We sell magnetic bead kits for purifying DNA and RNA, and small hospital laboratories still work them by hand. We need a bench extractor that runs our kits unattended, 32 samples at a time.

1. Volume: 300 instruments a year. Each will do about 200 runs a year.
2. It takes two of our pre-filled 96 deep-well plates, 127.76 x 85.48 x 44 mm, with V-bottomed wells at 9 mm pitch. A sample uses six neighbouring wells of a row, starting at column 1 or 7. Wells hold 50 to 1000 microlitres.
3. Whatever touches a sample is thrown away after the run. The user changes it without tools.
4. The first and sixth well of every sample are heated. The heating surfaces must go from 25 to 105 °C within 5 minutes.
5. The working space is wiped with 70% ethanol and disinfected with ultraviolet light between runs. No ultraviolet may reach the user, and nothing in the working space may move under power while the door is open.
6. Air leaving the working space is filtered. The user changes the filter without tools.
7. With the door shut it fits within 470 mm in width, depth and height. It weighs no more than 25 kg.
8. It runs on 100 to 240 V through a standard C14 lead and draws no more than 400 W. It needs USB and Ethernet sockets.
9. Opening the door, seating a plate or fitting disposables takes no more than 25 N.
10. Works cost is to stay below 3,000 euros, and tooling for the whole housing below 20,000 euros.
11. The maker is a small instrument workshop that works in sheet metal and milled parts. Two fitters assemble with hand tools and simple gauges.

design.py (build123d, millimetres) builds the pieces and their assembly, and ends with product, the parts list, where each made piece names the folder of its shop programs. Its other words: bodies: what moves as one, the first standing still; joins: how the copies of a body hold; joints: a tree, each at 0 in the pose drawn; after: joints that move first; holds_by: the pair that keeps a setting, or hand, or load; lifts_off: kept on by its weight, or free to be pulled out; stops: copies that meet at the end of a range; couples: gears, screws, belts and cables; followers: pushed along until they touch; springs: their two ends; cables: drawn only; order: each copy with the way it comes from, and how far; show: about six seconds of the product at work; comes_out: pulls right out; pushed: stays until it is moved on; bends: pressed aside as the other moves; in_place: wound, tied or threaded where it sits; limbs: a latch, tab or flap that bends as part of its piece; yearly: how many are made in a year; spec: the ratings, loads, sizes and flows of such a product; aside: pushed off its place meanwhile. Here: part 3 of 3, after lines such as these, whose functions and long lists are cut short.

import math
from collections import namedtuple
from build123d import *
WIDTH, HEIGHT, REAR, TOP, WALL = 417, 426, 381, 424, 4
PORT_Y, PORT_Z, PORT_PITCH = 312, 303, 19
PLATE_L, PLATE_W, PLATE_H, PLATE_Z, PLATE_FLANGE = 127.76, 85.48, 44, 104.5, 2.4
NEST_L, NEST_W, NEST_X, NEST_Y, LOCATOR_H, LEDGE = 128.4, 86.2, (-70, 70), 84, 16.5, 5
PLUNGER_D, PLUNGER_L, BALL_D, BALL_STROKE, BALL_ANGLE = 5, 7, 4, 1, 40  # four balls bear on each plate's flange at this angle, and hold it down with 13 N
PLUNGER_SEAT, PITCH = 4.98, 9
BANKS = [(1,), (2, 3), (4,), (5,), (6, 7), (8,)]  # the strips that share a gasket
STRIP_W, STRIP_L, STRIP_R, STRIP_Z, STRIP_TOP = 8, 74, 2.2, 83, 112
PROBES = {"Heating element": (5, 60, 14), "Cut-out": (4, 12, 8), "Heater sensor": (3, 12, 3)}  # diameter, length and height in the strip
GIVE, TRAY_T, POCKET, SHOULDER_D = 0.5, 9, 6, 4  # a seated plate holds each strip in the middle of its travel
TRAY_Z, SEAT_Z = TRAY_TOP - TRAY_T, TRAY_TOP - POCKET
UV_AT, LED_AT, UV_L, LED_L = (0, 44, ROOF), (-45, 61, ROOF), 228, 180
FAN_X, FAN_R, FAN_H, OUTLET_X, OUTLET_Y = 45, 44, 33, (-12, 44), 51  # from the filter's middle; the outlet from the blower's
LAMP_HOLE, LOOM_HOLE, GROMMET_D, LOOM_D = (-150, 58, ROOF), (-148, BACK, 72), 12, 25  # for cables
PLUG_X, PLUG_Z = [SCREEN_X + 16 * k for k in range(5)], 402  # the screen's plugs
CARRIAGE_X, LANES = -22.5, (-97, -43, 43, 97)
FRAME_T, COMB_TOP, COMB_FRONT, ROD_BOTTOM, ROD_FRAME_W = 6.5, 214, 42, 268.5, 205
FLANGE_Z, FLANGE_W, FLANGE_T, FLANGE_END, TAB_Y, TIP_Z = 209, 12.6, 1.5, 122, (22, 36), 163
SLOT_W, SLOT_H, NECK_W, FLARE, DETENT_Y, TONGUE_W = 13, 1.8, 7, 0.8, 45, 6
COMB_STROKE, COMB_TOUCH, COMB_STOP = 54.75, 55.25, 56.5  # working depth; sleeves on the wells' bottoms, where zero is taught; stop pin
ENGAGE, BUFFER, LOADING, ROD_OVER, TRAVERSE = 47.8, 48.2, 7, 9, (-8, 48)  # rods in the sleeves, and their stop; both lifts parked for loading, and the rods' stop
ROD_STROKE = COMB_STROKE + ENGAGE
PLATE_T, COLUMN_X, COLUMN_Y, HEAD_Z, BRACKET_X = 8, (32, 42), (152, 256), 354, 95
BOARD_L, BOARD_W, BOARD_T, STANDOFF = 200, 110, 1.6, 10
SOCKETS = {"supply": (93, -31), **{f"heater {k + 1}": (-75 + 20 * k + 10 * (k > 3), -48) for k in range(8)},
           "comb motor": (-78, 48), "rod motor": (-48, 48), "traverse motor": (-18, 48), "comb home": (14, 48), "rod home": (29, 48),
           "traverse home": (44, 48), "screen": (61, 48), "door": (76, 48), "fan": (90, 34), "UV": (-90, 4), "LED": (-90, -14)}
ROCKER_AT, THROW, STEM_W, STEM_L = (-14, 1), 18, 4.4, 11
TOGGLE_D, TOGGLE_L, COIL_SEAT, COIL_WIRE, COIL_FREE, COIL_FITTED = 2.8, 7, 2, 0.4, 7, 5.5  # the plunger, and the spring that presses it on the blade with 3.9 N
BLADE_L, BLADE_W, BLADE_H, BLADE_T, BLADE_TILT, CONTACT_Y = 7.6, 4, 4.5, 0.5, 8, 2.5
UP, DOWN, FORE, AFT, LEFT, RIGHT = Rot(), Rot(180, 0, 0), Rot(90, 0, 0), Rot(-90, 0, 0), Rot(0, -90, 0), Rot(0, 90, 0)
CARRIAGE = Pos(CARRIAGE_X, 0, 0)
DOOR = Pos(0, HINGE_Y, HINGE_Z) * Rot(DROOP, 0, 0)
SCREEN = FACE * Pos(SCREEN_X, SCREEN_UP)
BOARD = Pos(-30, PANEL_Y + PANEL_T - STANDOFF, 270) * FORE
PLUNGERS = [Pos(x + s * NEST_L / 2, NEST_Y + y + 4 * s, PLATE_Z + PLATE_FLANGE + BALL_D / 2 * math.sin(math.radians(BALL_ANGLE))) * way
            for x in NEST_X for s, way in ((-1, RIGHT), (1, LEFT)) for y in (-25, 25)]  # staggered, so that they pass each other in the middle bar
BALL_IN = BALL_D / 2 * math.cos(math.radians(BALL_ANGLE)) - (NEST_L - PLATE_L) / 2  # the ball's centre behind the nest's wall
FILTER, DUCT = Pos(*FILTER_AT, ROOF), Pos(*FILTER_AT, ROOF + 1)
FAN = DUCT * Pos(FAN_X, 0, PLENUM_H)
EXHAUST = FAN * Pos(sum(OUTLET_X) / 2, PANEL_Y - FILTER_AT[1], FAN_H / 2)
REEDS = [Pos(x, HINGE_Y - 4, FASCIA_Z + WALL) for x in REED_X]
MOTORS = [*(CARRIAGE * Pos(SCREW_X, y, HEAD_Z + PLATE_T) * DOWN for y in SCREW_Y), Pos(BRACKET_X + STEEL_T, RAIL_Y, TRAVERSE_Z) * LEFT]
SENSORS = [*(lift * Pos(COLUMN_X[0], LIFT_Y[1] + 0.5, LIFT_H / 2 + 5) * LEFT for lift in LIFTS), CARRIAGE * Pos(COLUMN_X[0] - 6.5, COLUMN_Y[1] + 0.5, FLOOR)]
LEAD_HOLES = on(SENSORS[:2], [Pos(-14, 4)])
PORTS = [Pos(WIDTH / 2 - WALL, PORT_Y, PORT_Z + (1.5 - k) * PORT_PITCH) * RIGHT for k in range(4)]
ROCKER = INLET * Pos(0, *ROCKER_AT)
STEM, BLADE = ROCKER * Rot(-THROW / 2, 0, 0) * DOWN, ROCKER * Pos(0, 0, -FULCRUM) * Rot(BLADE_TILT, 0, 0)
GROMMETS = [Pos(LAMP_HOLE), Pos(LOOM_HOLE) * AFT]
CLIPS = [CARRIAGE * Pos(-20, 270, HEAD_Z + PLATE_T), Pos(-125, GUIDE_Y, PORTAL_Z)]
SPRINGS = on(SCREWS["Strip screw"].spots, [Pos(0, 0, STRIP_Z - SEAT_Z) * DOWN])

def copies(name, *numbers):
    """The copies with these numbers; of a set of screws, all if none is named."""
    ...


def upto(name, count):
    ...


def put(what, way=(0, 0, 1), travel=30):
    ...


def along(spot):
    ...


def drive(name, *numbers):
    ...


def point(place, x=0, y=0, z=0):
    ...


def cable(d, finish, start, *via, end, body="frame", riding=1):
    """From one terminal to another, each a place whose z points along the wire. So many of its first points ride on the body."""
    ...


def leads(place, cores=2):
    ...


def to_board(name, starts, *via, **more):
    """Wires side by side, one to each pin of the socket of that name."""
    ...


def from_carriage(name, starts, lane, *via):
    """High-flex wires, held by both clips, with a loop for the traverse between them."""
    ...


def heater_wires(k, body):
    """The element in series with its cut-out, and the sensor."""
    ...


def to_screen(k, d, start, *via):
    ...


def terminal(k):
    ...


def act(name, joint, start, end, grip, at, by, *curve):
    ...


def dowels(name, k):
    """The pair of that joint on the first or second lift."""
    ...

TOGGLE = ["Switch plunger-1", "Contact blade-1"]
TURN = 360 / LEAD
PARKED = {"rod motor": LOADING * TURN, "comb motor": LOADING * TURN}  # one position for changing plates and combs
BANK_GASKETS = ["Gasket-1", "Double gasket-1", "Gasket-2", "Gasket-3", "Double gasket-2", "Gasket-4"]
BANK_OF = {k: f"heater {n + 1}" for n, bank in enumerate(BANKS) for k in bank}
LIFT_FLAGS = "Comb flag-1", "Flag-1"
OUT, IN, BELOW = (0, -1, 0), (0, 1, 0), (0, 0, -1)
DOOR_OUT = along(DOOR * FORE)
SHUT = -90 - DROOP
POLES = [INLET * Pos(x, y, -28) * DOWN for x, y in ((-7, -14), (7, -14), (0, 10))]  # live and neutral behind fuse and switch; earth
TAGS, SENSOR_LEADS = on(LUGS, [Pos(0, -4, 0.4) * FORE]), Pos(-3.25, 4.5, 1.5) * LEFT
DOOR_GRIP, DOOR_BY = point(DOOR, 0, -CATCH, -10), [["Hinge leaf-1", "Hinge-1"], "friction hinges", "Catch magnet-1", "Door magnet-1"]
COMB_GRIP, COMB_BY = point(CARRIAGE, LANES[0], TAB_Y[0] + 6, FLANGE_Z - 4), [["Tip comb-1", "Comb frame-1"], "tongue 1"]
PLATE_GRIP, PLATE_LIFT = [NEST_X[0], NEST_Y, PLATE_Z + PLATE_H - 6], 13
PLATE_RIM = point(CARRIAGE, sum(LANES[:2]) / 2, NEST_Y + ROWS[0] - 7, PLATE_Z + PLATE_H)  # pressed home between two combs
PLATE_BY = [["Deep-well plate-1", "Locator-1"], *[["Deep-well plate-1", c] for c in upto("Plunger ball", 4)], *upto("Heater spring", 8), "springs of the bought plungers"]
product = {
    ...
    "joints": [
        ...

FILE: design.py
        *[{"name": f"ball {k + 1}", "type": "slide", "on": "frame", "moves": f"ball {k + 1}", "at": point(at), "axis": along(at),
           "range": [BALL_IN - BALL_D / 2, BALL_IN - BALL_D / 2 + BALL_STROKE]} for k, at in enumerate(PLUNGERS)],
        {"name": "switch", "type": "hinge", "on": "frame", "moves": "rocker", "at": point(ROCKER), "axis": [1, 0, 0], "range": [0, THROW], "holds_by": TOGGLE},
        {"name": "switch plunger", "type": "slide", "on": "rocker", "moves": "switch plunger", "at": point(STEM, z=STEM_L), "axis": along(STEM), "range": [-1, 0]},
        {"name": "contact blade", "type": "hinge", "on": "frame", "moves": "contact blade", "at": point(BLADE), "axis": [-1, 0, 0], "range": [0, 2 * BLADE_TILT]},
        *[{"name": f"plate {k + 1}", "type": "slide", "on": "frame", "moves": f"plate {k + 1}", "at": [x, NEST_Y, PLATE_Z], "axis": [0, 0, 1], "range": [0, PLATE_LIFT], "lifts_off": True,
           "holds_by": [f"Deep-well plate-{k + 1}", f"Plunger ball-{4 * k + 1}"], "after": PARKED} for k, x in enumerate(NEST_X)],
        *[{"name": f"tip comb {k + 1}", "type": "slide", "on": "comb lift", "moves": f"tip comb {k + 1}", "at": point(CARRIAGE, x, NEST_Y, FLANGE_Z), "axis": [0, -1, 0], "range": [0, 82], "comes_out": True,
           "holds_by": [f"Tip comb-{k + 1}", "Comb frame-1"], "after": PARKED} for k, x in enumerate(LANES)],  # by the pip on its spring tongue
    ],

    "stops": [
        {"joint": "door", "at": 0, "between": ["Door frame-1", "Bottom plate-1"]}, {"joint": "door", "at": SHUT, "between": ["Handle-1", "Hood-1"]},
        *[{"joint": "traverse", "at": at, "between": ["Carriage plate-1", f"Stop pin-{k + 1}"]} for k, at in enumerate(TRAVERSE)],
        {"joint": "combs", "at": -COMB_TOUCH, "between": ["Tip comb-1", "Deep-well plate-1"]},  # with no plate there, the lift block runs on to its pin
        {"joint": "combs", "at": BUFFER, "between": ["Lift block-1", "Buffer-1"]},
        {"joint": "rods", "at": -COMB_STROKE - BUFFER, "between": ["Buffer-1", "Lift block-1"]}, {"joint": "rods", "at": ROD_OVER, "between": ["Lift block-2", "Stop pin-4"]},
        *[{"joint": BANK_OF[k], "at": at, "between": [c, "Heater tray-1"]} for k, *_ in BANKS for at, c in ((-GIVE, f"Heater strip-{k}"), (GIVE, f"Strip screw-{2 * k}"))],
        *[{"joint": f"plate {k}", "at": 0, "between": [f"Deep-well plate-{k}", "Locator-1"]} for k in (1, 2)],
    ],
    "couples": [{"follows": follows, "drive": motor, "ratio": 1 / TURN, "starts": 5, "between": [f"Lead nut-{k + 1}", spindle]} for k, (follows, motor, spindle) in enumerate(
        (("combs", "comb motor", "Lift spindle-1"), ("rods", "rod motor", "Lift spindle-2"), ("traverse", "traverse motor", "Traverse spindle-1")))],
    "followers": [*[{"joint": BANK_OF[k], "between": [f"Heater strip-{k}", f"Deep-well plate-{1 + (k > 4)}"], "toward": 1} for k, *_ in BANKS],
                  *[{"joint": f"ball {k}", "between": [f"Plunger ball-{k}", f"Deep-well plate-{1 + (k > 4)}"], "toward": 1} for k in range(1, 9)],
                  {"joint": "contact blade", "between": ["Contact blade-1", "Rocker-1"], "pushed": True},  # the plunger tips it a little before the stem meets its wing
                  {"joint": "switch plunger", "between": TOGGLE, "toward": 1}],
    "limbs": [{"name": f"tongue {k + 1}", "of": f"Tip comb-{k + 1}", "box": [[-NECK_W / 2, TAB_Y[1], COMB_TOP - FRAME_T], [NECK_W / 2, DETENT_Y + 2, COMB_TOP]],
               "at": point(CARRIAGE, x, TAB_Y[1], FLANGE_Z + FLANGE_T / 2), "axis": [-1, 0, 0], "range": [0, 5]} for k, x in enumerate(LANES)],
    "bends": [*[[c, "Comb frame-1"] for c in upto("Tip comb", 4)], *[[gasket, f"Heater strip-{k}"] for bank, gasket in zip(BANKS, BANK_GASKETS) for k in bank]],
    "springs": [*[{"copy": f"Heater spring-{k + 1}", "from": ["frame", point(at)], "to": [BANK_OF[k // 2 + 1], point(at, z=STRIP_Z - SEAT_Z)]} for k, at in enumerate(SPRINGS)],
                {"copy": "Switch spring-1", "from": ["rocker", point(STEM, z=COIL_SEAT)], "to": ["switch plunger", point(STEM, z=COIL_SEAT + COIL_FITTED)]}],
    "cables": [
        *[cable(2.5, colour, POLES[k], (95, 325, 112 - 12 * k), (66, 330, 100 + 9.5 * k), end=terminal(k)) for k, colour in enumerate(("brown", "blue"))],
        cable(2.5, "green", POLES[2], (135, 330, 110), (135, 355, 150), end=TAGS[0]), cable(2.5, "green", TAGS[1], (100, 345, 150), (75, 328, 125), end=terminal(2)),
        cable(2.5, "green", TAGS[2], (145, 345, 135), (145, 308, 70), end=TAGS[3]),
        *[cable(3, colour, terminal(5 + k), (80 + 5 * k, 330, 175), (92, 350, 225 + 5 * k), end=BOARD * Pos(SOCKETS["supply"]) * Pos(0, 5 * k - 2.5, BOARD_T + 3) * RIGHT) for k, colour in enumerate(("black", "red"))],
        *[wire for k, body in BANK_OF.items() for wire in heater_wires(k, body)],
        *[wire for k, name in enumerate(("comb", "rod")) for wire in (
            *from_carriage(f"{name} motor", leads(MOTORS[k] * Pos(-21, 0, -40) * LEFT, 4), k, point(CLIPS[0], -14, -32, 28)),
            *from_carriage(f"{name} home", leads(SENSORS[k] * SENSOR_LEADS, 3), k + 2, *[point(LEAD_HOLES[k], z=z) for z in (0, -13)],
                           point(CARRIAGE, 50, 246, HEAD_Z), point(CARRIAGE, 40, 252, HEAD_Z + 16)))],
        *to_board("traverse motor", leads(MOTORS[2] * Pos(0, 21, -40) * AFT, 4), (125, 290, 150), (40, 315, 285)),
        *to_board("traverse home", leads(SENSORS[2] * SENSOR_LEADS, 3), (-20, 275, 50), (14, 320, 90)),
        *to_board("fan", leads(FAN * Pos(FAN_R, 10, 10) * RIGHT), (150, 140, 360), (150, 305, 355), (110, 325, 330)),
        *[wire for name, at, length, dy in (("UV", UV_AT, UV_L, -1.5), ("LED", LED_AT, LED_L, 1.5)) for wire in to_board(
            name, leads(Pos(at) * Pos(-length / 2, 0, -7) * LEFT), *[point(GROMMETS[0], 0, dy, s) for s in (-6, 0, 10)], (LAMP_HOLE[0] + dy, 150, 375), (LAMP_HOLE[0] + dy, 315, 350))],
        *to_board("door", [lead for reed in REEDS for lead in leads(reed * Pos(0, 0, 6))], (-30, 10, 330), (PLUG_X[0] - 10, 12, 385), *[(PLUG_X[0] - 7, y, PLUG_Z - 6) for y in (23, 50, 270)], (50, 320, 398)),
        to_screen(0, 4, BOARD * Pos(*SOCKETS["screen"], BOARD_T), (32, 335, 335), (40, 320, 395)),
        *[to_screen(k + 1, 4, port * Pos(0, 0, -28) * DOWN, (168 - 5 * k, PORT_Y + 5, 352 - 14 * k), (166 - 5 * k, PORT_Y + 10 - 8 * k, 398)) for k, port in enumerate(PORTS)],
    ],
    "order": [
        {"put": ["Bottom plate-1"]}, put(upto("Stop pin", 2)), put(["Base rail-1", "Base runner-1"]), drive("Base rail screw"), put("Home sensor-3"), drive("Sensor screw", 5, 6),
        put([*upto("Hinge", 2), *upto("Hinge leaf", 2)], OUT), drive("Hinge screw"),
        put("Portal-1", travel=60), drive("Portal screw"), put(["Guide rail-1", "Guide runner-1"]), drive("Guide rail screw"),
        {"group": "column", "steps": [
            {"put": ["Carriage plate-1"]}, put("Column-1"), drive("Column screw"), put(copies("Stop pin", 3, 4), (-1, 0, 0)), put("Lead nut-3", (1, 0, 0)), drive("Nut screw", 5, 6),
            put("Flag-2", IN), drive("Flag screw", 5, 6), put(upto("Home sensor", 2), (-1, 0, 0)), drive("Sensor screw", 1, 2, 3, 4)]},
        put("@column", travel=320), drive("Carriage screw"), put(["Lift rail-1", *upto("Lift runner", 2)], (-1, 0, 0)), drive("Lift rail screw", 1, 4),
        *[drive("Lift rail screw", *numbers) | {"aside": {f"Lift runner-{k}": [0, 0, by]}} for numbers, k, by in (((2, 3), 1, 52), ((5, 6), 2, -59))],  # each runner is slid off its screws
        *[step for k in (1, 2) for step in (
            {"group": f"lift {k}", "steps": [{"put": [f"Lift block-{k}"]}, put(dowels("runner", k), (1, 0, 0)), put(dowels("slide", k), OUT), put(f"Lead nut-{k}", BELOW), drive("Nut screw", 2 * k - 1, 2 * k),
                                             put(LIFT_FLAGS[k - 1], IN), drive("Flag screw", 2 * k - 1, 2 * k), *[put("Buffer-1", BELOW), drive("Buffer screw")] * (k - 1)]}, put(f"@lift {k}", (-1, 0, 0), 60))],
        drive("Lift screw"), put("Shim-1"),
        {"group": "head", "steps": [{"put": ["Motor plate-1"]}, *[put([f"Lift motor-{k}", f"Lift spindle-{k}"], travel=290) for k in (1, 2)], drive("Motor screw")]},
        put("@head", travel=290), drive("Head screw"), drive("Guide screw"), put("Lift cover-1", (-1, 0, 0), 80), drive("Cover screw", 1, 2), drive("Cover screw", 3, 4),
        {"group": "traverse drive", "steps": [{"put": ["Motor bracket-1"]}, put(["Traverse motor-1", "Traverse spindle-1"], (1, 0, 0), 140), drive("Traverse screw")]},
        put("@traverse drive", (1, 0, 0), 110), drive("Bracket screw"),
        put("Shutter-1", OUT), drive("Shutter screw"), put("Rear wall-1", OUT, 60), drive("Wall screw"), put("Loom grommet-1", OUT),
        put(upto("Post", 6)), drive("Post screw"),
        {"group": "heaters", "steps": [
            {"put": ["Heater tray-1"]}, put(upto("Heater spring", 16)), put(upto("Heater strip", 8)), put(copies("Strip screw"), BELOW, 16), *[put(upto(name, 8), IN, 65) for name in PROBES]]},
        put("@heaters"), put(upto("Spacer", 6)), {"group": "deck", "steps": [{"put": ["Deck-1"]}, {"put": ["Deck seal-1"], "in_place": "opened"}]}, put("@deck"), put(BANK_GASKETS),
        {"group": "locator", "steps": [{"put": ["Locator-1"]}, *[put([f"Plunger-{k + 1}", f"Plunger ball-{k + 1}"], along(at), 10) for k, at in enumerate(PLUNGERS)]]},
        put("@locator"), drive("Locator screw"),
        put(["Comb slide-1", "Rod slide-1"], OUT), drive("Slide screw"), put(dowels("yoke", 1) + dowels("yoke", 2), OUT), put(upto("Yoke", 2), OUT), drive("Yoke screw"),
        put("Comb frame-1", OUT), put(dowels("frame", 1), OUT, 13), drive("Frame screw", 1, 2, 3, 4),
        {"group": "rods", "steps": [{"put": ["Rod frame-1"]}, *[step for k in range(1, 33) for step in (
            {"group": f"rod {k}", "steps": [{"put": [f"Rod-{k}"]}, put(f"Rod tip-{k}", BELOW, 5), put(f"Rod magnet-{k}", travel=65)]}, put(f"@rod {k}", BELOW, 10))],
            {"put": upto("Rod adhesive", 4), "in_place": "poured"}]},
        put("@rods"), put(dowels("frame", 2), OUT, 13), drive("Frame screw", 5, 6, 7, 8),
        {"group": "liner", "steps": [{"put": ["Liner-1"]}, put(upto("Clinch nut", 6), BELOW), put(copies("Clinch nut", 7, 8)), put("Grommet-1"), put(["UV fitting-1", "LED bar-1"], BELOW), drive("Lamp screw"), put("UV lamp-1", BELOW),
                                     put("HEPA filter-1", BELOW), drive("Filter screw")]},
        put("@liner", OUT, 160), drive("Liner screw"), drive("Roof screw"), put("Duct-1"), drive("Duct screw"), {"put": ["Fan-1"], "path": [[0, -8, 0], [0, 0, 40]]}, drive("Fan screw"),
        put("Toothed washer-3"), put("Earth lug-4"), drive("Earth screw"), put(upto("Cable clip", 2)), drive("Clip screw"),
        put("Skirt-1", BELOW, 50), put(upto("Foot", 4), BELOW),
        {"group": "hood", "steps": [
            {"put": ["Hood-1"]}, put("Catch magnet-1", OUT), put(upto("Insert", 4), BELOW, 10), put(copies("Insert", *range(5, 11)), IN, 10),
            put("Port plate-1", BELOW, 105), put(["USB-B socket-1", *upto("USB-A socket", 2), "Ethernet socket-1"], (-1, 0, 0), 10),
            {"group": "fascia", "steps": [{"put": ["Fascia-1"]}, put("Touchscreen-1", along(SCREEN * DOWN), 6) | {"path": [[0, 3, -0.42], [0, 60, 0]]}, drive("Screen screw"), put(upto("Reed switch", 2), IN)]},
            put("@fascia", OUT), drive("Fascia screw")]},
        put("@hood", travel=400), drive("Hood screw"),
        {"group": "rear", "steps": [
            {"put": ["Rear panel-1"]}, put([*upto("Standoff", 6), "Earth stud-1"], IN),
            *[put(c, OUT) for c in ("Toothed washer-1", "Earth lug-1", "Earth nut-1", "Earth lug-2", "Earth lug-3", "Toothed washer-2", "Earth nut-2")],
            put(["Mains inlet-1", "Rocker-1", "Switch spring-1", *TOGGLE], IN), put("Power supply-1", OUT), drive("Supply screw"), put("Controller-1", OUT), drive("Board screw")]},
        put("@rear", IN, 100), drive("Panel screw"),
        {"group": "door", "steps": [{"put": ["Door frame-1"]}, put("Pane-1", along(DOOR * DOWN)), put("Handle-1", DOOR_OUT), drive("Handle screw"),
                                    put("Door magnet-1", along(DOOR)), put(upto("Reed magnet", 2), (-1, 0, 0), 125)]},
        put("@door", DOOR_OUT, 40), drive("Leaf screw"),
        {"put": upto("Deep-well plate", 2), "path": [[0, 0, 14.2], [0, -160, 0]],
         "aside": {f"Plunger ball-{k + 1}": [-0.6 * v for v in along(at)] for k, at in enumerate(PLUNGERS)}}, put(upto("Tip comb", 4), OUT, 130),
    ],
    "show": [
        {"light": True, "seconds": 0.2},
        {"move": {"comb motor": -COMB_STROKE * TURN}, "seconds": 0.7}, {"move": {"comb motor": -35 * TURN}, "seconds": 0.3}, {"move": {"comb motor": -COMB_STROKE * TURN}, "seconds": 0.3},
        {"move": {"rod motor": -ROD_STROKE * TURN}, "seconds": 0.9}, {"move": {"comb motor": 0, "rod motor": -ENGAGE * TURN}, "seconds": 0.9},
        {"move": {"traverse motor": 5 * PITCH * TURN}, "seconds": 0.7}, {"move": {"comb motor": -COMB_STROKE * TURN, "rod motor": -ROD_STROKE * TURN}, "seconds": 0.8},
        {"move": {"rod motor": 0}, "seconds": 0.7}, {"move": {"comb motor": 0}, "seconds": 0.5}, {"move": {"door": SHUT}, "seconds": 1},
    ],
    "spec": {
        "size": [WIDTH, None, HEIGHT], "grams": 21000, "volts": 230, "watts": 350, "ip": 20, "hot": dict.fromkeys(upto("Heating element", 8), 120),
        "mates": [["Locator-1", "SBS nest"], ["Deep-well plate-1", "SBS plate"], ["Deep-well plate-1", "wells 96"], ["Rod frame-1", "pitch 9"], ["Tip comb-1", "pitch 9"],
                  ["Heater strip-1", "pitch 9"], ["Motor plate-1", "NEMA 17"], ["Motor bracket-1", "NEMA 17"]],
        "wetted": [*upto("Tip comb", 4), *upto("Deep-well plate", 2)], "meets": ["water", "ethanol"], "range_c": [10, 120],
        "work": [{"drive": motor, "by": "motor", "out": out, "travel": travel, "newtons": 30, "rated": 330}  # the drivers are set to 1 A
                 for motor, out, travel in (("comb motor", "combs", COMB_STROKE), ("rod motor", "rods", ROD_STROKE), ("traverse motor", "traverse", 5 * PITCH))],
        "loads": [{"on": "Locator-1", "newtons": 50}, {"on": "Handle-1", "newtons": 50}, *[{"on": c, "newtons": 120, "way": [0, 0, 1]} for c in ("Comb frame-1", "Rod frame-1")]],  # a stalled lift
        "flows": [{"of": "air", "in": point(FILTER, 20, 0, 0.5), "out": point(EXHAUST, y=1)}],
        "acts": [
            act("switch on", "switch", 0, THROW, "Rocker-1", point(ROCKER, 0, -4, 3.6), ["Switch spring-1", TOGGLE], [0, 5], [8, 4.5], [13, -0.3], [17.5, -1], [THROW, 4]),
            act("door open", "door", SHUT, 0, "Handle-1", DOOR_GRIP, DOOR_BY, [SHUT, 12], [SHUT + 2, 5], [-45, 1.5], [0, 0]),
            act("plate in nest", "plate 1", PLATE_LIFT, 0, "Deep-well plate-1", PLATE_RIM, PLATE_BY, [PLATE_LIFT, -0.9], [5.3, -0.9], [5.1, 21], [3.7, 3.5], [1.3, 3.5], [0.6, -4], [0.4, 3], [0, 1]),
            act("push tip comb in", "tip comb 1", 82, 0, "Tip comb-1", COMB_GRIP, COMB_BY, [82, 0.1], [3.4, 0.1], [2.6, 6], [2.5, 2], [0.4, 2], [0.3, -0.7], [0, 1]),
            act("door close", "door", 0, SHUT, "Handle-1", DOOR_GRIP, DOOR_BY, [0, 10], [-45, 8.5], [SHUT + 2, 4.5], [SHUT, -3]),
            act("lift plate", "plate 1", 0, PLATE_LIFT, "Deep-well plate-1", PLATE_GRIP, PLATE_BY, [0, 11], [0.6, 14], [1.3, 5.5], [3.7, 5.5], [5, -8], [5.3, 0.9], [PLATE_LIFT, 0.9]),
            act("pull tip comb out", "tip comb 1", 0, 82, "Tip comb-1", COMB_GRIP, COMB_BY, [0, 3], [0.35, 6], [0.5, 2], [2.6, 2], [2.7, -0.7], [3.4, 0.1], [82, 0.1]),
        ],
    },
}
